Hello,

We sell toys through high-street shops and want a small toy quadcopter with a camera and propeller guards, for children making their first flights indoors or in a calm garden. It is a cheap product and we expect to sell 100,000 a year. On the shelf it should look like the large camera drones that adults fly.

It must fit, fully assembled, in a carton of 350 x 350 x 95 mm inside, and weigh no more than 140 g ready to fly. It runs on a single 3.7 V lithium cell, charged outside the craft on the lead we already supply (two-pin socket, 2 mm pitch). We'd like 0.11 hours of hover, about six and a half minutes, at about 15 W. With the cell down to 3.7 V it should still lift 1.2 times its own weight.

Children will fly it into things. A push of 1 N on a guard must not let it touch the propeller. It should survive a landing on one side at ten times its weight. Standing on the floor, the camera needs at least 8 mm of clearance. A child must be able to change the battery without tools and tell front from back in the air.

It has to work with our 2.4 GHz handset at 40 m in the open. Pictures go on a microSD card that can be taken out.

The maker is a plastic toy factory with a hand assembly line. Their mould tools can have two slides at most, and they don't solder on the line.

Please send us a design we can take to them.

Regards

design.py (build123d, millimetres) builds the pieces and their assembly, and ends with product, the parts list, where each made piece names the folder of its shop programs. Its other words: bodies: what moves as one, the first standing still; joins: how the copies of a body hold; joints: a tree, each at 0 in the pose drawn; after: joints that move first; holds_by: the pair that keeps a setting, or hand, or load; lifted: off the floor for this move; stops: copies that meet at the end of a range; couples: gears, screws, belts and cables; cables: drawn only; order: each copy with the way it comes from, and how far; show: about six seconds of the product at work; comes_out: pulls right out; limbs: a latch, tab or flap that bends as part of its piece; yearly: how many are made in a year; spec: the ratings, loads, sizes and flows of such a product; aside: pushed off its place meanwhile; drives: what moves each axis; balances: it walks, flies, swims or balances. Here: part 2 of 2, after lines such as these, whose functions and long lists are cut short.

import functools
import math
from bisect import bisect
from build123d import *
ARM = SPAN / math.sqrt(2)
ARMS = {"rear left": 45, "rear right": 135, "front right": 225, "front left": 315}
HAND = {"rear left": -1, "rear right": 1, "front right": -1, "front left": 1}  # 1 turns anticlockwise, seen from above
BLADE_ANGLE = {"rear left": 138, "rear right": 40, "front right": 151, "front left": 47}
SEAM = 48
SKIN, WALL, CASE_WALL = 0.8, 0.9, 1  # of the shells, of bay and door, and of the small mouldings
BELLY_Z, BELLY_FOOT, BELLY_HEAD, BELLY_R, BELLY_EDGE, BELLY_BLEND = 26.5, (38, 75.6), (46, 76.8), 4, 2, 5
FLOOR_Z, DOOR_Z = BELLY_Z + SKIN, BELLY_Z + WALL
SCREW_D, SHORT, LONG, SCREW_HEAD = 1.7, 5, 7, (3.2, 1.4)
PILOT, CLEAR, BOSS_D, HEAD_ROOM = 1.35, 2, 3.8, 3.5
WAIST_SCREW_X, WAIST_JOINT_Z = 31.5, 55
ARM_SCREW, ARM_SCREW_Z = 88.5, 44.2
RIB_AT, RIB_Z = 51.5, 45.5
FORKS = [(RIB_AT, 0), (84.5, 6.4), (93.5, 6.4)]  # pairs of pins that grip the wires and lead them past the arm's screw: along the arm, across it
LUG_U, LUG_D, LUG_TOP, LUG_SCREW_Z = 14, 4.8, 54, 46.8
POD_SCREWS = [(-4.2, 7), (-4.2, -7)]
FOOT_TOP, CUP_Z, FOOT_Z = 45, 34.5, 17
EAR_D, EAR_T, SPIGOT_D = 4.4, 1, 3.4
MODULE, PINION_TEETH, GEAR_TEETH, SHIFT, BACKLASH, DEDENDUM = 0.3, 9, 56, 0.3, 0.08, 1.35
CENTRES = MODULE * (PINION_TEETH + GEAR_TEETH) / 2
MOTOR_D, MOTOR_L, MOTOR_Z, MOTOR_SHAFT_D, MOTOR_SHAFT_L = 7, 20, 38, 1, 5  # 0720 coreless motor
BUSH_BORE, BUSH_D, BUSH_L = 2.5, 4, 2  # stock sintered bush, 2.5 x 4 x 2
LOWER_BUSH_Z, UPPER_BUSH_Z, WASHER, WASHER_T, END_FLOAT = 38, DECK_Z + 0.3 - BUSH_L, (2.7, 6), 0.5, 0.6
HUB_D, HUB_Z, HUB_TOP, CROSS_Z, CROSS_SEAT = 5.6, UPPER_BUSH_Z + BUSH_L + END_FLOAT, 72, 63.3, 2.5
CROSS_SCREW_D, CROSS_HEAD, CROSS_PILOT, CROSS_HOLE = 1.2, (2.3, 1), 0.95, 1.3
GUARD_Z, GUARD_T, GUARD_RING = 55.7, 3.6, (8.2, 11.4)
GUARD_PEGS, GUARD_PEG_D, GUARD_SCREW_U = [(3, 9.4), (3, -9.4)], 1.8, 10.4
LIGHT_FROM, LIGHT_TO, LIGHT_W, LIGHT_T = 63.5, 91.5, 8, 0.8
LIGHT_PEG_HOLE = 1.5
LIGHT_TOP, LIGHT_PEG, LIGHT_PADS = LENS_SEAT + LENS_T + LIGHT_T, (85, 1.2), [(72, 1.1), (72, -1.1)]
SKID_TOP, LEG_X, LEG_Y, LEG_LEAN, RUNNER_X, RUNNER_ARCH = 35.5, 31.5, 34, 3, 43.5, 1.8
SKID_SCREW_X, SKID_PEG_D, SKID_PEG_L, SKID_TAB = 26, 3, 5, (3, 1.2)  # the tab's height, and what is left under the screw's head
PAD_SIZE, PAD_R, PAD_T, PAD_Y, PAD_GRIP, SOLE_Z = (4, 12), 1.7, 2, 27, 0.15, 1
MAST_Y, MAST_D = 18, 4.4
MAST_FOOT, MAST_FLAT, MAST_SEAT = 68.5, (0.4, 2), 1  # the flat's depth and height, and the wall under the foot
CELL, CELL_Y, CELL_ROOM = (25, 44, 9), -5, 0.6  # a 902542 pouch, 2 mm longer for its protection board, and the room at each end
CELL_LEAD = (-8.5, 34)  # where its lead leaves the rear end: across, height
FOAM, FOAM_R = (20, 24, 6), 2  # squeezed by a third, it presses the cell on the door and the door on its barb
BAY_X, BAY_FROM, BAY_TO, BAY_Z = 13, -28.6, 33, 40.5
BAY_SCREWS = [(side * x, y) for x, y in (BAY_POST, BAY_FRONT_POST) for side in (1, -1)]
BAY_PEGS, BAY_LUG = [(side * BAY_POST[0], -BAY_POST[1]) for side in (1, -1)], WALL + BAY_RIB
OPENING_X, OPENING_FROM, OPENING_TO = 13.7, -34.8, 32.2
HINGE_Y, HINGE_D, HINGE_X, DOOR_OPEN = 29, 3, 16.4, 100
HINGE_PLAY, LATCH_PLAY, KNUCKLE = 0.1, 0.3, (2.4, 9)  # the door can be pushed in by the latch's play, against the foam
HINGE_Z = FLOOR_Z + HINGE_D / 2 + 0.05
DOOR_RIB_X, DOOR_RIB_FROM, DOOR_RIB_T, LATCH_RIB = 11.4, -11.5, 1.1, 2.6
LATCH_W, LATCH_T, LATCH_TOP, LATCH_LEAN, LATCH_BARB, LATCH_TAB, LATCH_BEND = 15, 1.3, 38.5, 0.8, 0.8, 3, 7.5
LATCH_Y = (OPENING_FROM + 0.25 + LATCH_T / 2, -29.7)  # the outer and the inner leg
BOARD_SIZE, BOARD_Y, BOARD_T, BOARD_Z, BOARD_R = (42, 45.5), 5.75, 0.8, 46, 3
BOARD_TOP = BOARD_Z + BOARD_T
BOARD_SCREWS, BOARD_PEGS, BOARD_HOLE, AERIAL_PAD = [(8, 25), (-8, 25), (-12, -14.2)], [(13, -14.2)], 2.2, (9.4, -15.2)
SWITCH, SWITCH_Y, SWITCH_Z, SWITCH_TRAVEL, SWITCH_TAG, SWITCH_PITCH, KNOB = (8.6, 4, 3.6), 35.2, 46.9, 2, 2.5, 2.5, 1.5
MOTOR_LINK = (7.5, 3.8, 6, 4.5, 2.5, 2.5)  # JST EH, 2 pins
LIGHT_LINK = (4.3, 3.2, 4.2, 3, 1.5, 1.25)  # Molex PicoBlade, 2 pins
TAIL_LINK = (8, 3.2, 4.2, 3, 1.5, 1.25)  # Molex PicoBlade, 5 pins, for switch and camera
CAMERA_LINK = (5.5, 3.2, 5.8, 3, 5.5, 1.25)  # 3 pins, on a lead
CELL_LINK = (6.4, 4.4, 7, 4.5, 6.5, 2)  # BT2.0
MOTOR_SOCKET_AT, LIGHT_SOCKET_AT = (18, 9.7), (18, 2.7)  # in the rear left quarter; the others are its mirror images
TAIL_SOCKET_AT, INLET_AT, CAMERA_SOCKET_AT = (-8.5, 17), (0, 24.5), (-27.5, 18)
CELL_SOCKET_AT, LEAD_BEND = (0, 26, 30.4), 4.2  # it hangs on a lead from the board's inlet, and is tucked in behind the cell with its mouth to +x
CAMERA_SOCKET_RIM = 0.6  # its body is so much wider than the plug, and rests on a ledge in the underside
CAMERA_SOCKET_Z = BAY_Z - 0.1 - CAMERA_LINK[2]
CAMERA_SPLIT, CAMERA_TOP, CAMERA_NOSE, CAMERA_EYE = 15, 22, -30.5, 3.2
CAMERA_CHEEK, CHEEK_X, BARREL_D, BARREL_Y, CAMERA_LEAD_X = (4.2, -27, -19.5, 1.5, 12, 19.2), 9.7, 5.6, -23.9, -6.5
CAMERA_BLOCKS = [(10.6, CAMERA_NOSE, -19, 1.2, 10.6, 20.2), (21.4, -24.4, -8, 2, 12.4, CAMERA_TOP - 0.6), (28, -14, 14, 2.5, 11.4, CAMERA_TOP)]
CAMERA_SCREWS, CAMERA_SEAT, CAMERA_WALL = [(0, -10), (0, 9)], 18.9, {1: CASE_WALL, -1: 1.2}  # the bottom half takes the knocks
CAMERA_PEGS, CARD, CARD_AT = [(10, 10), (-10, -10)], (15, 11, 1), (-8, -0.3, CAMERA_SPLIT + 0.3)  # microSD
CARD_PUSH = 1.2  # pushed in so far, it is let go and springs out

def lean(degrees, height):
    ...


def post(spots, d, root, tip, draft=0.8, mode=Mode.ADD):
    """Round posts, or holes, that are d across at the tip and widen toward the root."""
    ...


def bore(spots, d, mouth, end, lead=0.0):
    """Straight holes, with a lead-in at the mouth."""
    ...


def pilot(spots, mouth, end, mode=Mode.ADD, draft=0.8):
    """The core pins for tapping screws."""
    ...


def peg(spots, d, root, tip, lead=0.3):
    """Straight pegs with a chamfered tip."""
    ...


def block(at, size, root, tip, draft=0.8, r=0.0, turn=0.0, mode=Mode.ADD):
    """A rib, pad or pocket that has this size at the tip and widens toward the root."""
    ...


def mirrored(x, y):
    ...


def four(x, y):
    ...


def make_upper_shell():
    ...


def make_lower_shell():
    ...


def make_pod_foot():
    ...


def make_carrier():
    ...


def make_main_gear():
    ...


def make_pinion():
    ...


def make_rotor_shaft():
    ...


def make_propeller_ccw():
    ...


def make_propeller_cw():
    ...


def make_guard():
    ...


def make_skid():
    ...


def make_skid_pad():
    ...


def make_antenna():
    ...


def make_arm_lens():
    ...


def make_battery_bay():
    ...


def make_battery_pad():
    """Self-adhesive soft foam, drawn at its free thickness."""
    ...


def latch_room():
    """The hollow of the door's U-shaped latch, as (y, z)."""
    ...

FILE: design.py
def make_battery_door():
    outer, inner = LATCH_Y
    front, rear, edge = OPENING_FROM + 0.25, HINGE_Y + HINGE_D / 2 + 0.1, OPENING_X - 0.2
    with BuildPart() as latch:
        with BuildSketch(Plane.YZ):
            back, face, catch = inner + LATCH_T / 2, outer - LATCH_T / 2, FLOOR_Z + 0.05
            Polygon((back, BELLY_Z), (back - 0.5, LATCH_TOP), (face + LATCH_LEAN, LATCH_TOP), (face + 0.25, catch + 2.6), (OPENING_FROM - LATCH_BARB, catch + 0.5), (OPENING_FROM - LATCH_BARB, catch + 0.15),
                    (face - 0.05, catch), (face, BELLY_Z - LATCH_TAB), (outer + LATCH_T / 2 + 0.1, BELLY_Z - LATCH_TAB), (outer + LATCH_T / 2 + 0.1, BELLY_Z), align=None)
            Polygon(*latch_room(), align=None, mode=Mode.SUBTRACT)
        extrude(amount=LATCH_W, both=True)
        with BuildSketch(Plane.XZ):
            Polygon(*[(side * (LATCH_W / 2 - lean(1, z - FLOOR_Z)), z) for side, z in ((1, BELLY_Z - LATCH_TAB), (1, FLOOR_Z), (1, LATCH_TOP), (-1, LATCH_TOP), (-1, FLOOR_Z), (-1, BELLY_Z - LATCH_TAB))], align=None)
        extrude(amount=-2 * OPENING_FROM, both=True, mode=Mode.INTERSECT)
    with BuildPart() as ribs:  # they seat the camera, and their ends meet the belly when the door is open
        for at in mirrored(DOOR_RIB_X, (DOOR_RIB_FROM + HINGE_Y) / 2):
            block(at, (DOOR_RIB_T, HINGE_Y - DOOR_RIB_FROM), BELLY_Z, CAMERA_TOP)
        heel = Vector(0, 0, 1).rotate(Axis.X, -DOOR_OPEN)
        split(bisect_by=Plane(Vector(0, HINGE_Y, HINGE_Z) + heel * (BELLY_Z - HINGE_Z), z_dir=heel), keep=Keep.BOTTOM)
    with BuildPart() as door:
        with BuildSketch(Plane.XY.offset(BELLY_Z)):
            with Locations((0, (front + HINGE_Y - 2.5) / 2)):
                RectangleRounded(2 * edge, HINGE_Y - 2.5 - front, 0.9)
            with Locations((0, rear - 3)):
                Rectangle(2 * BAY_X - 0.6, 6)
            with Locations((0, (front + inner) / 2 - 1)):
                Rectangle(LATCH_W + 2.4, inner - front + 2 - LATCH_T + 0.2, mode=Mode.SUBTRACT)
        extrude(amount=WALL)
        for at in mirrored(BAY_X - 0.3 - KNUCKLE[0] / 2, rear - KNUCKLE[1] / 2):
            block(at, KNUCKLE, DOOR_Z, HINGE_Z + HINGE_D / 2 + 0.2, 0)
        with BuildSketch(Plane.YZ.offset(BAY_X - 1)):
            with Locations((HINGE_Y, HINGE_Z)):
                Circle(HINGE_D / 2)
        pin = extrude(amount=HINGE_X - BAY_X + 1)
        mirror(pin, Plane.YZ)
        add(latch.part)
        for at in mirrored(DOOR_RIB_X, outer / 2):  # the ribs run on, lower, to the latch
            block(at, (DOOR_RIB_T, -outer), BELLY_Z, BELLY_Z - LATCH_RIB)
        post(CAMERA_SCREWS, BOSS_D, BELLY_Z, CAMERA_TOP, 1)
        add(ribs.part)
        pilot(CAMERA_SCREWS, CAMERA_TOP, BELLY_Z, Mode.SUBTRACT)
    return door.part


def camera_body(side, inset):
    """Half of the camera's case, above or below its split: head, neck and box, and the barrel between two cheeks on which the head sits."""
    with BuildPart() as body:
        for x, (width, start, end, r, bottom, top) in [*[(0, row) for row in CAMERA_BLOCKS], (CHEEK_X, CAMERA_CHEEK), (-CHEEK_X, CAMERA_CHEEK)]:
            tip = (top if side > 0 else bottom) - side * inset
            less = inset + lean(1.5, tip - CAMERA_SPLIT)
            with BuildPart(mode=Mode.PRIVATE) as lump:
                block((x, (start + end) / 2), (width - 2 * less, end - start - 2 * less), CAMERA_SPLIT, tip, 1.5, max(r - less, 0.2))
                if not inset:
                    fillet(lump.faces().sort_by(Axis.Z)[-(side > 0)].edges(), 0.6)
            add(lump.part)
        with Locations((0, BARREL_Y, CAMERA_SPLIT)):
            Cylinder(BARREL_D / 2 - inset, 2 * CHEEK_X, rotation=(0, 90, 0))
    return body.part


def camera_face():
    return Plane.XZ.shift_origin((0, 0, CAMERA_SPLIT)).offset(-CAMERA_NOSE)


def camera_notches(side):
    """The lens's hole, and in the top half the notches for the card and the lead."""
    with BuildPart() as notches:
        with BuildSketch(camera_face()):
            Circle(CAMERA_EYE / 2)
        extrude(amount=2, both=True)
        if side > 0:
            block((-CAMERA_BLOCKS[-1][0] / 2, CARD_AT[1]), (4, CARD[1] + 1), CAMERA_SPLIT, CARD_AT[2] + CARD[2] + 0.4, 3)
            block((CAMERA_LEAD_X, CAMERA_BLOCKS[-1][2]), (3.4, 4), CAMERA_SPLIT, CAMERA_SPLIT + 1.6, 3)
    return notches.part


def camera_half(side):
    split_at, keep = Plane.XY.offset(CAMERA_SPLIT), Keep.TOP if side > 0 else Keep.BOTTOM
    with BuildPart() as case:
        add(camera_body(side, 0))
        with BuildSketch(camera_face().offset(-0.5)):
            Circle(3.7)
        extrude(amount=1.5, taper=10)
        split(bisect_by=split_at, keep=keep)
        add(camera_body(side, CAMERA_WALL[side]), mode=Mode.SUBTRACT)
        add(camera_notches(side), mode=Mode.SUBTRACT)
        if side > 0:
            post(CAMERA_SCREWS, BOSS_D, CAMERA_TOP - 0.5, CAMERA_SEAT + 1)
            post(CAMERA_PEGS, 3.4, CAMERA_TOP - 0.5, CAMERA_SPLIT)
            bore(CAMERA_PEGS, 1.5, CAMERA_SPLIT, CAMERA_SPLIT + 4, 0.3)
            block((7, 0), (CASE_WALL, 14), CAMERA_TOP - 0.5, CAMERA_SPLIT + 0.1)
        else:
            floor = CAMERA_BLOCKS[-1][4]
            post(CAMERA_SCREWS, HEAD_ROOM + 2 * CASE_WALL, floor + 0.5, CAMERA_SEAT + 1)
            post(CAMERA_SCREWS, HEAD_ROOM, floor, CAMERA_SEAT, mode=Mode.SUBTRACT)
            post(CAMERA_PEGS, 3.4, floor + 0.5, CAMERA_SPLIT)
            peg(CAMERA_PEGS, 1.3, CAMERA_SPLIT, CAMERA_SPLIT + 2.5)
            for x, y in mirrored(7, 0):
                block((x, y), (CASE_WALL, 14), floor + 0.5, CAMERA_SPLIT - 0.8)
        bore(CAMERA_SCREWS, CLEAR, CAMERA_SEAT, CAMERA_TOP)
    return case.part


def make_camera_top():
    return camera_half(1)


def make_camera_bottom():
    return camera_half(-1)


def make_flight_board():
    with BuildPart() as board:
        block((0, BOARD_Y), BOARD_SIZE, 0, BOARD_T, 0, BOARD_R)
        bore(BOARD_SCREWS + BOARD_PEGS, BOARD_HOLE, 0, BOARD_T)
    return board.part


def make_light_board():
    """Its origin is the screw's hole; it lies face down, so y is the arm's -y."""
    with BuildPart() as board:
        block(((LIGHT_FROM + LIGHT_TO) / 2 - ARM_SCREW, 0), (LIGHT_TO - LIGHT_FROM, LIGHT_W), 0, LIGHT_T, 0, 1)
        bore([(0, 0)], BOARD_HOLE, 0, LIGHT_T)
        bore([(LIGHT_PEG[0] - ARM_SCREW, -LIGHT_PEG[1])], LIGHT_PEG_HOLE, 0, LIGHT_T)
    return board.part


# Bought pieces


def tapping_screw(d, length, head_d, head_h):
    with BuildPart() as screw:
        post([(0, 0)], head_d, 0, head_h, 0)
        fillet(screw.edges().sort_by(Axis.Z)[-1], 0.4 * head_h)
        post([(0, 0)], d, 0, 0.8 * d - length, 0)
        post([(0, 0)], 0.2 * d, 0.8 * d - length, -length, math.degrees(math.atan(0.5)))
        with BuildSketch(Plane.XY.offset(head_h)):
            Rectangle(0.55 * head_d, 0.12 * head_d)
            Rectangle(0.12 * head_d, 0.55 * head_d)
        extrude(amount=-0.55 * head_h, mode=Mode.SUBTRACT)
    return screw.part


def make_short_screw():
    return tapping_screw(SCREW_D, SHORT, *SCREW_HEAD)


def make_long_screw():
    return tapping_screw(SCREW_D, LONG, *SCREW_HEAD)


def make_propeller_screw():
    return tapping_screw(CROSS_SCREW_D, SHORT, *CROSS_HEAD)


def make_bush():
    with BuildPart() as bush:
        post([(0, 0)], BUSH_D, 0, BUSH_L, 0)
        bore([(0, 0)], BUSH_BORE, 0, BUSH_L)
        chamfer(bush.edges().filter_by(GeomType.CIRCLE), 0.12)
    return bush.part


def make_thrust_washer():
    with BuildPart() as washer:
        post([(0, 0)], WASHER[1], 0, WASHER_T, 0)
        bore([(0, 0)], WASHER[0], 0, WASHER_T)
    return washer.part


def make_motor():
    """The can with its magnet and brush cap; the shaft points down from z = 0."""
    with BuildPart() as motor:
        post([(0, 0)], MOTOR_D, 0, MOTOR_L - 1.6, 0)
        chamfer(motor.edges().sort_by(Axis.Z)[0], 0.3)
        post([(0, 0)], MOTOR_D - 0.4, MOTOR_L - 1.6, MOTOR_L, 0)
        bore([(0, 0)], MOTOR_SHAFT_D + 0.04, 0, MOTOR_L - 2)
    return motor.part


def make_motor_shaft():
    with BuildPart() as shaft:
        peg([(0, 0)], MOTOR_SHAFT_D, MOTOR_L - 2.05, -MOTOR_SHAFT_L, 0.1)
    return shaft.part


def make_battery():
    with BuildPart() as battery:
        block((0, 0), CELL[:2], 0, CELL[2], 0)
        fillet(battery.edges(), 1.2)
    return battery.part


def socket(link, rim=0.0):
    """A keyed socket that opens downward at z = 0."""
    length, width, height, depth = link[:4]
    with BuildPart() as body:
        block((0, 0), (length + 2 * rim, width + 2 * rim), 0, height, 0)
        add(tongue(link, 0, depth), mode=Mode.SUBTRACT)
    return body.part


def tongue(link, start, end, tight=0.0):
    length, width = link[:2]
    with BuildPart() as body:
        block((0, 0), (length - 1.2 + tight, width - 1.2 + tight), start, end, 0)
        block((length / 2 - 0.6, width / 2 - 0.6), (1, 1), start, end, 0, turn=45, mode=Mode.SUBTRACT)
    return body.part


def plug(link):
    length, width, _, depth, grip = link[:5]
    with BuildPart() as body:
        block((0, 0), (length, width), -grip, 0, 0)
        add(tongue(link, 0, depth - 0.1, 0.03))
    return body.part


def make_battery_socket():
    return socket(CELL_LINK)


def make_battery_plug():
    return plug(CELL_LINK)


def make_camera_socket():
    return socket(CAMERA_LINK, CAMERA_SOCKET_RIM)


def make_camera_plug():
    return plug(CAMERA_LINK)


def make_motor_socket():
    return socket(MOTOR_LINK)


def make_motor_plug():
    return plug(MOTOR_LINK)


def make_light_socket():
    return socket(LIGHT_LINK)


def make_light_plug():
    return plug(LIGHT_LINK)


def make_tail_socket():
    return socket(TAIL_LINK)


def make_tail_plug():
    return plug(TAIL_LINK)


def make_switch():
    """The slide switch's body about its centre, with the knob's slot toward +y and three tags behind."""
    with BuildPart() as switch:
        Box(*SWITCH)
        with Locations((0, SWITCH[1] / 2, 0)):
            Box(KNOB + SWITCH_TRAVEL, SWITCH[1], KNOB + 0.1, mode=Mode.SUBTRACT)
        with Locations(*[(x, -(SWITCH[1] + SWITCH_TAG) / 2, 0) for x in (-SWITCH_PITCH, 0, SWITCH_PITCH)]):
            Box(0.6, SWITCH_TAG, 0.4)
    return switch.part


def make_switch_knob():
    with BuildPart() as knob:
        with Locations((0, 0.05, 0)):
            Box(KNOB, SWITCH[1] + 2, KNOB, align=(Align.CENTER, Align.MIN, Align.CENTER))
    return knob.part


def make_camera_module():
    """Board, card slot and lens block, as they lie in the case."""
    with BuildPart() as module:
        with BuildSketch(Plane.XY.offset(CAMERA_SPLIT - 0.8)):
            with Locations((0, -5)):
                Rectangle(16.2, 33)
            with Locations((0, CARD_AT[1])):
                Rectangle(25.2, CARD[1] + 2)
            with Locations(*CAMERA_SCREWS):
                Circle(3, mode=Mode.SUBTRACT)
        extrude(amount=0.8)
        block((CARD_AT[0] + 2.4, CARD_AT[1]), (CARD[0] - 0.6, CARD[1] + 1), CAMERA_SPLIT, CAMERA_SPLIT + 1.6, 0)
        block(CARD_AT[:2], (CARD[0] + 2 * CARD_PUSH, CARD[1] - 0.03), CARD_AT[2], CARD_AT[2] + CARD[2] - 0.02, 0, mode=Mode.SUBTRACT)
        block((0, CAMERA_NOSE + 5.3), (7.6, 7.6), CAMERA_SPLIT - 3.1, CAMERA_SPLIT + 3.1, 0)
        with BuildSketch(camera_face().offset(0.6)):
            Circle(CAMERA_EYE / 2 - 0.1)
        extrude(amount=-2.2)
    return module.part


def make_memory_card():
    with BuildPart() as card:
        block((0, 0), CARD[:2], 0, CARD[2], 0)
    return card.part


def arm(name):
    return Rot(0, 0, ARMS[name])


def pod(name):
    return arm(name) * Pos(ARM, 0, 0)


def rotor(name):
    return pod(name) * Rot(0, 0, BLADE_ANGLE[name] - ARMS[name])


def motor(name):
    return pod(name) * Pos(-CENTRES, 0, 0)


def upward(x, y, z):
    """A screw that goes in from below."""
    return Pos(x, y, z) * Rot(180, 0, 0)


def signs(name):
    return (1 if "left" in name else -1), (1 if "rear" in name else -1)


def flank(name, at):
    """The place and turn of an arm's socket on the flight board; its first pin, plus, is the outer one."""
    sx, sy = signs(name)
    return (sx * at[0], sy * at[1]), -90 * sy


def on_board(link, at, turn=0):
    """A socket that stands on the flight board, and its plug."""
    return Pos(*at, BOARD_TOP + link[2]) * Rot(0, 0, turn) * Rot(180, 0, 0)


if __name__ == "__main__":
    foot, guard, skid, pad, lens, light = make_pod_foot(), make_guard(), make_skid(), make_skid_pad(), make_arm_lens(), make_light_board()
    carrier, bush, washer, can, spindle = make_carrier(), make_bush(), make_thrust_washer(), make_motor(), make_motor_shaft()
    pinion, gear, shaft, ccw, cw = make_pinion(), make_main_gear(), make_rotor_shaft(), make_propeller_ccw(), make_propeller_cw()
    short, long, cross = make_short_screw(), make_long_screw(), make_propeller_screw()
    motor_socket, motor_plug, light_socket, light_plug = make_motor_socket(), make_motor_plug(), make_light_socket(), make_light_plug()
    behind_cell, beside_belly = Pos(*CELL_SOCKET_AT) * Rot(0, -90, 0) * Rot(0, 0, 90), Pos(*CAMERA_SOCKET_AT, CAMERA_SOCKET_Z) * Rot(0, 0, 90)
    assembly = Compound(children=[
        Location() * make_lower_shell(),  # Lower shell-1
        Location() * make_upper_shell(),  # Upper shell-1
        Location() * make_antenna(),  # Antenna mast-1
        Location() * make_battery_bay(),  # Battery bay-1
        Location() * make_battery_door(),  # Battery door-1
        Pos(0, CELL_Y, BAY_Z - FOAM[2]) * make_battery_pad(),  # Battery pad-1
        Pos(0, CELL_Y, DOOR_Z) * make_battery(),  # Battery-1
        behind_cell * make_battery_socket(),  # Battery socket-1
        behind_cell * make_battery_plug(),  # Battery plug-1
        Pos(0, 0, BOARD_Z) * make_flight_board(),  # Flight board-1
        beside_belly * make_camera_socket(),  # Camera socket-1
        beside_belly * make_camera_plug(),  # Camera plug-1
        on_board(TAIL_LINK, TAIL_SOCKET_AT) * make_tail_socket(),  # Tail socket-1
        on_board(TAIL_LINK, TAIL_SOCKET_AT) * make_tail_plug(),  # Tail plug-1
        *[on_board(MOTOR_LINK, *flank(name, MOTOR_SOCKET_AT)) * motor_socket for name in ARMS],  # Motor socket
        *[on_board(MOTOR_LINK, *flank(name, MOTOR_SOCKET_AT)) * motor_plug for name in ARMS],  # Motor plug
        *[on_board(LIGHT_LINK, *flank(name, LIGHT_SOCKET_AT)) * light_socket for name in ARMS],  # Light socket
        *[on_board(LIGHT_LINK, *flank(name, LIGHT_SOCKET_AT)) * light_plug for name in ARMS],  # Light plug
        Pos(0, SWITCH_Y, SWITCH_Z) * make_switch(),  # Power switch-1
        Pos(-SWITCH_TRAVEL / 2, SWITCH_Y, SWITCH_Z) * make_switch_knob(),  # Switch knob-1
        Location() * make_camera_top(),  # Camera top-1
        Location() * make_camera_bottom(),  # Camera bottom-1
        Location() * make_camera_module(),  # Camera module-1
        Pos(*CARD_AT) * make_memory_card(),  # Memory card-1
        *[pod(name) * foot for name in ARMS],  # Pod foot
        *[pod(name) * guard for name in ARMS],  # Propeller guard
        *[arm(name) * lens for name in ARMS if "rear" in name],  # Rear lens
        *[arm(name) * lens for name in ARMS if "front" in name],  # Front lens
        *[arm(name) * upward(ARM_SCREW, 0, LIGHT_TOP) * light for name in ARMS],  # Light board
        *[Rot(0, 0, angle) * skid for angle in (0, 180)],  # Skid
        *[Pos(side * RUNNER_X, y, 0) * pad for side in (1, -1) for y in (PAD_Y, -PAD_Y)],  # Skid pad
        *[pod(name) * carrier for name in ARMS],  # Drive carrier
        *[pod(name) * Pos(0, 0, z) * bush for name in ARMS for z in (LOWER_BUSH_Z, UPPER_BUSH_Z)],  # Bush
        *[pod(name) * Pos(0, 0, LOWER_BUSH_Z - WASHER_T) * washer for name in ARMS],  # Thrust washer
        *[motor(name) * Pos(0, 0, MOTOR_Z) * can for name in ARMS],  # Motor
        *[motor(name) * Pos(0, 0, MOTOR_Z) * spindle for name in ARMS],  # Motor shaft
        *[motor(name) * Rot(0, 0, 180 / PINION_TEETH) * pinion for name in ARMS],  # Pinion
        *[pod(name) * gear for name in ARMS],  # Main gear
        *[rotor(name) * shaft for name in ARMS],  # Rotor shaft
        *[rotor(name) * ccw for name in ARMS if HAND[name] > 0],  # Propeller CCW
        *[rotor(name) * cw for name in ARMS if HAND[name] < 0],  # Propeller CW
        *[rotor(name) * Pos(0, CROSS_SEAT, CROSS_Z) * Rot(-90, 0, 0) * cross for name in ARMS],  # Propeller screw
        *[pod(name) * upward(LUG_U, 0, LUG_SCREW_Z) * short for name in ARMS],  # Short screw
        *[upward(x, y, WAIST_JOINT_Z - 1) * short for x, y in mirrored(WAIST_SCREW_X, 0)],  # Short screw
        *[Pos(x, y, BOARD_TOP) * short for x, y in BOARD_SCREWS],  # Short screw
        *[upward(x, y, SKID_TOP - SKID_TAB[1]) * short for x, y in four(SKID_SCREW_X, LEG_Y)],  # Short screw
        upward(0, MAST_Y, MAST_FOOT - MAST_SEAT) * short,  # Short screw-14
        *[arm(name) * upward(ARM_SCREW, 0, ARM_SCREW_Z) * long for name in ARMS],  # Long screw
        *[pod(name) * upward(u, v, FOOT_TOP - EAR_T) * long for name in ARMS for u, v in POD_SCREWS],  # Long screw
        *[pod(name) * Pos(GUARD_SCREW_U, 0, GUARD_Z + GUARD_T) * long for name in ARMS],  # Long screw
        *[upward(x, y, CAMERA_SEAT) * long for x, y in CAMERA_SCREWS],  # Long screw
        *[Pos(x, y, BAY_Z + BAY_LUG) * long for x, y in BAY_SCREWS],  # Long screw
    ])


UP, DOWN, AFT, FORE, LEFT, RIGHT = [0, 0, 1], [0, 0, -1], [0, 1, 0], [0, -1, 0], [1, 0, 0], [-1, 0, 0]
NUMBER = {name: k + 1 for k, name in enumerate(ARMS)}
PROPELLER = {"rear left": "Propeller CW-1", "rear right": "Propeller CCW-1", "front right": "Propeller CW-2", "front left": "Propeller CCW-2"}
LENS = {"rear left": "Rear lens-1", "rear right": "Rear lens-2", "front right": "Front lens-1", "front left": "Front lens-2"}
DOOR = ["Battery door-1", "Camera top-1", "Camera bottom-1", "Camera module-1", "Memory card-1", "Long screw-17", "Long screw-18"]
SOCKETS = ["Tail socket-1", *[f"{kind} socket-{k}" for kind in ("Motor", "Light") for k in NUMBER.values()]]  # on top of the flight board
PLUGS = [name.replace("socket", "plug") for name in SOCKETS]


def copies(piece, first, last):
    return [f"{piece}-{k}" for k in range(first, last + 1)]


def put(names, way, travel):
    return {"put": [names] if isinstance(names, str) else names, "from": list(way), "travel": travel}


def plug_top(link):
    return BOARD_TOP + link[2] + link[4]


def arm_lead(name, d, finish, start, way):
    """A wire from a plug on the flight board out along an arm; way lists (along, across, height, heading)."""
    sx, sy = signs(name)
    turned = lambda a, b, z: [sx * (a - b) / math.sqrt(2), sy * (a + b) / math.sqrt(2), z]
    points = [["frame", turned(a, b, z), turned(*heading)] for a, b, z, heading in way]
    return {"d": d, "finish": finish, "through": [["frame", [sx * start[0], sy * start[1], start[2]], UP], *points]}


def arm_leads(name):
    out, leads = (1, 0, 0), []
    colours = ("red", "blue") if HAND[name] < 0 else ("white", "black")
    for side, colour in zip((1, -1), colours):
        start = (MOTOR_SOCKET_AT[0], MOTOR_SOCKET_AT[1] + side * MOTOR_LINK[5] / 2, plug_top(MOTOR_LINK))
        way = [(27, side * 0.6 - 4, start[2] + 5, (1, 0.2, 0)), *[(a, b, SEAM + 0.6 + side * 0.4, out) for a, b in FORKS],
               (ARM - CENTRES - MOTOR_D / 2 + 0.3, side * 0.7, MOTOR_Z + MOTOR_L - 0.8, out)]
        leads.append(arm_lead(name, 0.7, f"{colour} plastic", start, way))
    flip = math.prod(signs(name))  # the light boards are all alike, so in two of the arms the pair crosses over
    for side, colour, (along, across) in zip((1, -1), ("yellow", "black"), LIGHT_PADS):
        start = (LIGHT_SOCKET_AT[0], LIGHT_SOCKET_AT[1] + side * LIGHT_LINK[5] / 2, plug_top(LIGHT_LINK))
        way = [(19, side * 0.5 - 14, start[2] + 4, (1, -0.2, 0)), (RIB_AT, 0, RIB_Z + 1.3 + side * 0.3, out), (LIGHT_FROM, -1.5, 49.6 + side * 0.4, out), (along, flip * across, LIGHT_TOP, DOWN)]
        leads.append(arm_lead(name, 0.5, f"{colour} plastic", start, way))
    return leads


def body_leads():
    leads, (x, z), (mouth, pair_y, pair_z) = [], CELL_LEAD, CELL_SOCKET_AT
    cell_end, socket_end, plug_end = CELL_Y + CELL[1] / 2, mouth - CELL_LINK[2], mouth + CELL_LINK[4]
    for side, colour in zip((-1, 1), ("red", "black")):  # the cell's lead is 35 mm long and the socket's 26 mm; each lies in a loop behind the cell
        inlet_y, y, upper = INLET_AT[1] + side * CELL_LINK[5] / 2, pair_y + side * CELL_LINK[5] / 2, pair_z + 2 * LEAD_BEND
        way = [([x - side * 0.7, cell_end + 1.5, z], AFT), ([x + 4.5 - side * 0.3, inlet_y - 0.6, z + 0.6], [1, 0.3, 0.2]), ([plug_end, y, upper], LEFT), ([plug_end + LEAD_BEND, y, pair_z + LEAD_BEND], DOWN), ([plug_end, y, pair_z], RIGHT)]
        leads.append((1.3, colour, [["cell", [x - side * 0.7, cell_end, z], AFT], *[["frame", *point] for point in way]]))
        way = [([INLET_AT[0], inlet_y, BOARD_Z], DOWN), ([INLET_AT[0], inlet_y, upper + LEAD_BEND], DOWN), ([INLET_AT[0] - LEAD_BEND, y - 0.4, upper], [-1, 0.3, 0]),
               ([socket_end, y, upper], RIGHT), ([socket_end - LEAD_BEND, y, pair_z + LEAD_BEND], DOWN), ([socket_end, y, pair_z], LEFT)]
        leads.append((1.3, colour, [["frame", *point] for point in way]))
    pins = [[TAIL_SOCKET_AT[0] + k * TAIL_LINK[5], TAIL_SOCKET_AT[1], plug_top(TAIL_LINK)] for k in range(-2, 3)]
    for tag, pin in zip((0, SWITCH_PITCH), pins[3:]):  # the knob bridges these two tags at the +x end of its travel
        leads.append((0.6, "blue", [["frame", [tag, SWITCH_Y - SWITCH[1] / 2 - SWITCH_TAG + 0.6, SWITCH_Z + 0.2], UP], ["frame", [(tag + pin[0]) / 2, 24, pin[2] + 5], [-0.4, -1, 0]], ["frame", pin, DOWN]]))
    x, y = CAMERA_SOCKET_AT
    for side, colour, pin in zip((-1, 0, 1), ("red", "black", "yellow"), pins):
        across, grip = y + side * CAMERA_LINK[5], CAMERA_SOCKET_Z - CAMERA_LINK[4]
        leads.append((0.6, colour, [["frame", pin, UP], ["frame", [(x + pin[0]) / 2, across, pin[2] + 5], [-1, 0, 0]], ["frame", [x, across, BAY_Z + 4], DOWN], ["frame", [x, across, CAMERA_SOCKET_Z + CAMERA_LINK[2]], DOWN]]))
        # The camera's own lead hangs slack behind it, so that the door can open
        leads.append((0.6, colour, [["door", [CAMERA_LEAD_X - side, CAMERA_BLOCKS[-1][2] - 1.6, CAMERA_SPLIT + 0.4], AFT], ["door", [CAMERA_LEAD_X - side, CAMERA_BLOCKS[-1][2] + 2, CAMERA_SPLIT + 0.4], AFT],
                                    ["frame", [-17, HINGE_Y - side, CAMERA_SPLIT + 1], [-1, 0, 0]], ["frame", [x, across, grip - 4], UP], ["frame", [x, across, grip], UP]]))
    x, y = AERIAL_PAD
    leads.append((0.6, "white", [["frame", [x, y, BOARD_TOP], UP], ["frame", [x - 6, y - 5, BOARD_TOP + 9], [-1, -0.3, 0]], ["frame", [x - 24, y - 8, BOARD_TOP + 9], [-1, 0, 0]]]))
    return [{"d": d, "finish": f"{colour} plastic", "through": through} for d, colour, through in leads]


def drive_steps(name):
    k = NUMBER[name]
    return [{"group": f"motor {k}", "steps": [{"put": [f"Motor-{k}", f"Motor shaft-{k}"]}, put(f"Pinion-{k}", DOWN, 8)]},
            {"group": f"drive {k}", "steps": [{"put": [f"Drive carrier-{k}"]}, put(f"Bush-{2 * k - 1}", DOWN, 5), put(f"Bush-{2 * k}", UP, 5), put(f"@motor {k}", UP, 30)]},
            put(f"@drive {k}", UP, 25)]


def rotor_steps(name):
    k = NUMBER[name]
    return [{"group": f"spindle {k}", "steps": [{"put": [f"Rotor shaft-{k}"]}, put(f"Main gear-{k}", UP, 40), put(f"Thrust washer-{k}", UP, 35)]},
            put(f"@spindle {k}", DOWN, 55), put(PROPELLER[name], UP, 15), put(f"Propeller screw-{k}", Vector(0, 1, 0).rotate(Axis.Z, BLADE_ANGLE[name]), 8)]


def moulded(folder, material, finish):
    return {"folder": folder, "material": material, "finish": finish}


def bought(name, material, finish, grams):
    return {"bought": name, "material": material, "finish": finish, "grams": grams}


PEARL, WHITE = "#ece8ec plastic", "#f4f2ee plastic"
MOTOR_NAME = "coreless brushed DC motor 0720, 7 x 20 mm, 3.7 V, 2.2 A, 65000 rpm, winding 0.41 ohm"
BATTERY_NAME = "lithium polymer battery 3.7 V 0.5 Ah 25C, 9 x 25 x 44 mm with its protection circuit, 35 mm lead"
SWITCH_NAME = "slide switch SS12D00, 0.5 A, with detent"

product = {
    "name": "Toy camera quadcopter with propeller guards",
    "yearly": 100000,
    "pieces": {
        # ABS does not fill under 0.9 mm and would weigh 10 g more, so shells and feet are pearl PP
        "Lower shell": moulded("lower_shell", "PP", PEARL),
        "Upper shell": moulded("upper_shell", "PP", PEARL),
        "Antenna mast": moulded("antenna", "ABS", "#ff8f66 plastic"),
        "Battery bay": moulded("battery_bay", "ABS", WHITE),
        "Battery door": moulded("battery_door", "ABS", PEARL),
        "Camera top": moulded("camera_top", "ABS", WHITE),
        "Camera bottom": moulded("camera_bottom", "ABS", WHITE),
        "Pod foot": moulded("pod_foot", "PP", PEARL),
        "Propeller guard": moulded("guard", "PP", WHITE),
        "Skid": moulded("skid", "PP", WHITE),
        "Front lens": moulded("arm_lens", "PC", "#ff7f50 plastic"),
        "Rear lens": moulded("arm_lens", "PC", "#58c88c plastic"),
        "Drive carrier": moulded("carrier", "PA6-GF30", WHITE),
        "Pinion": moulded("pinion", "PA6", WHITE),
        "Main gear": moulded("main_gear", "acetal (POM)", WHITE),
        # ABS does not fill so long and thin a blade, so the propellers are PP
        "Propeller CCW": moulded("propeller_ccw", "PP", WHITE),
        "Propeller CW": moulded("propeller_cw", "PP", WHITE),
        "Rotor shaft": {"folder": "rotor_shaft", "material": "stainless steel 304", "finish": "stainless steel"},
        "Skid pad": {"folder": "skid_pad", "material": "rubber", "finish": "dark grey rubber"},
        "Battery pad": {"folder": "battery_pad", "material": "foam", "finish": "dark grey foam"},
        "Flight board": {"folder": "flight_board", "material": "FR4", "finish": "#b01c1c plastic"},
        "Light board": {"folder": "light_board", "material": "FR4", "finish": WHITE},
        "Motor": bought(MOTOR_NAME, "steel", "nickel", 3.2),
        "Motor shaft": bought(MOTOR_NAME, "steel", "stainless steel", 0.14),
        "Bush": bought("sintered bronze plain bearing bush 2.5 x 4 x 2, oiled", "sintered bronze", "bronze", 0.1),
        "Battery": bought(BATTERY_NAME, "aluminium", "#c8c8cc plastic", 14),
        "Battery socket": bought("2-pin socket BT2.0 on a lead, 2 mm pitch, 9 A", "PA6", "white plastic", 0.2),
        "Battery plug": bought("2-pin plug BT2.0, 2 mm pitch, 9 A", "PA6", "white plastic", 0.2),
        "Camera socket": bought("3-pin receptacle for wires, 1.25 mm pitch, 1 A", "PA6", "white plastic", 0.12),
        "Camera plug": bought("3-pin plug with moulded grip, 1.25 mm pitch, 1 A", "PA6", "white plastic", 0.12),
        "Motor socket": bought("2-pin header JST B2B-EH, 2.5 mm pitch, 3 A", "PA6", "white plastic", 0.17),
        "Motor plug": bought("2-pin plug JST EHR-2, 2.5 mm pitch, 3 A", "PA6", "white plastic", 0.12),
        "Light socket": bought("2-pin header 53047, 1.25 mm pitch, 1 A", "PA6", "white plastic", 0.06),
        "Light plug": bought("2-pin plug 51021, 1.25 mm pitch, 1 A", "PA6", "white plastic", 0.04),
        "Tail socket": bought("5-pin header 53047, 1.25 mm pitch, 1 A", "PA6", "white plastic", 0.12),
        "Tail plug": bought("5-pin plug 51021, 1.25 mm pitch, 1 A", "PA6", "white plastic", 0.08),
        "Power switch": bought(SWITCH_NAME, "steel", "nickel", 0.3),
        "Switch knob": bought(SWITCH_NAME, "acetal (POM)", "black plastic", 0.03),
        "Camera module": bought("camera module 3.7 V 0.5 W, with lens and push-push microSD slot", "FR4", "black plastic", 2.6),
        "Memory card": bought("microSD card 4 GB", "ABS", "black plastic", 0.25),
        "Thrust washer": {"bought": "ISO7089 M2.5"},
        "Short screw": {"bought": f"TAPPING {SCREW_D}x{SHORT}"},
        "Long screw": {"bought": f"TAPPING {SCREW_D}x{LONG}"},
        "Propeller screw": {"bought": f"TAPPING {CROSS_SCREW_D}x{SHORT}"},
    },
    "bodies": {
        "frame": ["Lower shell-1"],
        **{f"{name} rotor": [f"Rotor shaft-{k}", f"Main gear-{k}", PROPELLER[name], f"Propeller screw-{k}"] for name, k in NUMBER.items()},
        **{f"{name} motor": [f"Motor shaft-{k}", f"Pinion-{k}"] for name, k in NUMBER.items()},
        "door": DOOR,
        "knob": ["Switch knob-1"],
        "cell": ["Battery-1"],
    },
    "joins": [
        *[[name, "Flight board-1", "solder"] for name in SOCKETS],
        ["Battery pad-1", "Battery bay-1", "glue"],
        # The plugs and the card are held by the springs of their contacts, and come out by hand
        *[[*pair, "press"] for pair in zip(PLUGS, SOCKETS)],
        ["Battery plug-1", "Battery socket-1", "press"],
        ["Camera plug-1", "Camera socket-1", "press"],
        ["Memory card-1", "Camera module-1", "press"],
        *[[f"Skid pad-{k}", f"Skid-{(k + 1) // 2}", "press"] for k in range(1, 5)],
        *[[f"Bush-{k}", f"Drive carrier-{(k + 1) // 2}", "press"] for k in range(1, 9)],
        *[[f"{inner}-{k}", f"{outer}-{k}", "press"] for k in NUMBER.values() for inner, outer in (("Motor", "Drive carrier"), ("Motor shaft", "Pinion"), ("Rotor shaft", "Main gear"))],
        *[[f"Rotor shaft-{k}", PROPELLER[name], "press"] for name, k in NUMBER.items()],
    ],

    "joints": [
        *[{"name": f"{name} rotor", "type": "hinge", "on": "frame", "moves": f"{name} rotor", "at": list((pod(name) * Pos(0, 0, UPPER_BUSH_Z)).position), "axis": UP} for name in ARMS],
        *[{"name": f"{name} motor", "type": "hinge", "on": "frame", "moves": f"{name} motor", "at": list((motor(name) * Pos(0, 0, MOTOR_Z)).position), "axis": UP} for name in ARMS],
        {"name": "door", "type": "hinge", "on": "frame", "moves": "door", "at": [0, HINGE_Y, HINGE_Z], "axis": [1, 0, 0], "range": [0, DOOR_OPEN],
         "after": {"latch": LATCH_BEND}, "holds_by": ["Battery door-1", "Lower shell-1"], "lifted": True},
        {"name": "switch", "type": "slide", "on": "frame", "moves": "knob", "at": [0, SWITCH_Y + 1, SWITCH_Z], "axis": [1, 0, 0], "range": [0, SWITCH_TRAVEL], "holds_by": ["Switch knob-1", "Power switch-1"]},
        # The foam presses the cell on the shut door. It comes out on its lead and draws plug and socket out of the hatch, where they are parted by hand.
        {"name": "cell", "type": "slide", "on": "frame", "moves": "cell", "at": [0, CELL_Y, DOOR_Z], "axis": DOWN, "range": [0, CELL[2] + 2], "comes_out": True,
         "after": {"door": DOOR_OPEN}, "holds_by": ["Battery-1", "Battery pad-1"], "lifted": True},
    ],
    "limbs": [{"name": "latch", "of": "Battery door-1", "box": [[-LATCH_W / 2 - 0.5, OPENING_FROM - 2, BELLY_Z - LATCH_TAB - 1], [LATCH_W / 2 + 0.5, sum(LATCH_Y) / 2 + 0.3, LATCH_TOP - LATCH_T]],
               "at": [0, LATCH_Y[0] + LATCH_LEAN, LATCH_TOP - LATCH_T], "axis": [1, 0, 0], "range": [0, LATCH_BEND]}],
    "stops": [
        {"joint": "door", "at": 0, "between": ["Battery door-1", "Battery bay-1"]},
        {"joint": "door", "at": DOOR_OPEN, "between": ["Battery door-1", "Lower shell-1"]},
        *[{"joint": "switch", "at": end, "between": ["Switch knob-1", "Power switch-1"]} for end in (0, SWITCH_TRAVEL)],
        {"joint": "cell", "at": 0, "between": ["Battery-1", "Battery pad-1"]},
    ],
    "couples": [{"follows": f"{name} motor", "drive": f"{name} rotor", "ratio": -GEAR_TEETH / PINION_TEETH, "between": [f"Pinion-{k}", f"Main gear-{k}"]} for name, k in NUMBER.items()],
    # The rotors hover at about 5000 rpm and 3.7 mN m. With 0.1 ohm in cell, plug and main switch and 0.05 ohm in each motor's switch and lead,
    # full throttle lifts 1.55 times the weight on a full cell (4.1 V open: 6200 rpm, 5.7 mN m), 1.35 times at 3.7 V (5800 rpm) and 1.25 times at 3.5 V.
    "drives": [{"joint": f"{name} rotor", "by": [f"Motor-{k}", f"Motor shaft-{k}"], "rated": 0.004, "peak": 0.006, "speed": 36000, "brake": False} for name, k in NUMBER.items()],
    "balances": True,
    # Cell, 3.7 V, 4.4 A in hover and 8.9 A at full throttle: battery > 24 AWG lead > plug > socket > 24 AWG lead > J1 on the flight board > main MOSFET Q6 > shunt R17 > the loads.
    #   The tail switch (J10, tail harness) carries 40 mA: it feeds the regulator and, through Q7, turns Q6 on. With it off, everything is dead, the motors too.
    #   Four motors, 1.4 A each in hover and 2.15 A at full throttle: low-side MOSFETs Q1 to Q4, 3 A sockets J2 to J5, a 28 AWG pair in each arm.
    #   A blocked motor would draw 6.5 A. U1 reads the shunt through U5: it ramps and trims the duties to keep under 9 A in all, and cuts all four
    #   motors within 0.1 s when the current is a quarter more than the duties account for. A short circuit opens the cell's own protection.
    #   Four light boards, 18 mA each: MOSFET Q5, sockets J6 to J9, a 32 AWG pair in each arm.
    #   Camera, 0.14 A: J10 > tail harness > socket beside the belly, with supply, ground and trigger.
    # Regulated, 3.0 V, 40 mA, from U4: controller U1, motion sensor U2, current amplifier U5, transceiver U3 with its 31 mm aerial on J11.
    # There are no brakes, encoders or stop button: the controller also cuts the motors at zero throttle or on loss of signal.
    # Motors, light boards and tail harness come to the line with their leads and plugs on; nothing is soldered in the shell.
    "cables": [lead for name in ARMS for lead in arm_leads(name)] + body_leads(),
    "order": [
        {"put": ["Lower shell-1"]},
        put(list(LENS.values()), UP, 15),
        put(copies("Light board", 1, 4), UP, 10),
        put("Battery door-1", UP, 35),
        put("Camera socket-1", UP, 12),
        {"group": "bay", "steps": [{"put": ["Battery bay-1"]}, put("Battery pad-1", DOWN, 15)]},
        put("@bay", UP, 35),
        put(copies("Long screw", 19, 22), UP, 20),
        put(["Power switch-1", "Switch knob-1"], UP, 10),
        *[step for name in ARMS for step in drive_steps(name)],
        {"group": "board", "steps": [{"put": ["Flight board-1"]}, put(SOCKETS, UP, 5)]},
        put("@board", UP, 15),  # the battery's socket, on its lead, is threaded down through the deck
        put(copies("Short screw", 7, 9), UP, 15),
        put(PLUGS, UP, 10),  # their wires are then pressed into the forks
        {"group": "back", "steps": [{"put": ["Upper shell-1"]}, put("Antenna mast-1", UP, 10), put("Short screw-14", DOWN, 25)]},
        put("@back", UP, 25),
        put(copies("Short screw", 1, 6), DOWN, 30),
        put(copies("Long screw", 1, 4), DOWN, 15),
        put(copies("Pod foot", 1, 4), DOWN, 20),
        put(copies("Long screw", 5, 12), DOWN, 35),
        put(copies("Propeller guard", 1, 4), UP, 10),
        put(copies("Long screw", 13, 16), UP, 12),
        *[step for name in ARMS for step in rotor_steps(name)],
        {"group": "camera", "steps": [{"put": ["Camera bottom-1"]}, put("Camera module-1", UP, 12), put("Camera top-1", UP, 12), put("Memory card-1", [-1, 0, 0], 18)]},
        put("@camera", DOWN, 10),
        put(copies("Long screw", 17, 18), DOWN, 18),
        put("Camera plug-1", DOWN, 12),
        put(copies("Skid", 1, 2), DOWN, 10),
        put(copies("Short screw", 10, 13), DOWN, 10),
        put(copies("Skid pad", 1, 4), DOWN, 5),
        # Plug and socket are joined below the hatch and go in last, with the cell; the open door stands out of their way
        {"group": "link", "steps": [{"put": ["Battery socket-1"]}, put("Battery plug-1", LEFT, 8)]},
        *[put(name, DOWN, 20) | {"aside": {part: [0, 0, -60] for part in [*DOOR, "latch"]}} for name in ("@link", "Battery-1")],
    ],
    "show": [
        {"move": {"switch": SWITCH_TRAVEL}, "seconds": 0.5},
        {"light": True, "seconds": 0.5},
        {"move": {f"{name} rotor": 360 * HAND[name] for name in ARMS}, "seconds": 1.5},
        {"move": {f"{name} rotor": 3600 * HAND[name] for name in ARMS}, "seconds": 3.5, "steady": True},
    ],
    "spec": {"grams": 111, "size": [317, 317, 85], "volts": 3.7, "watts": 15, "run_hours": 0.11},
}
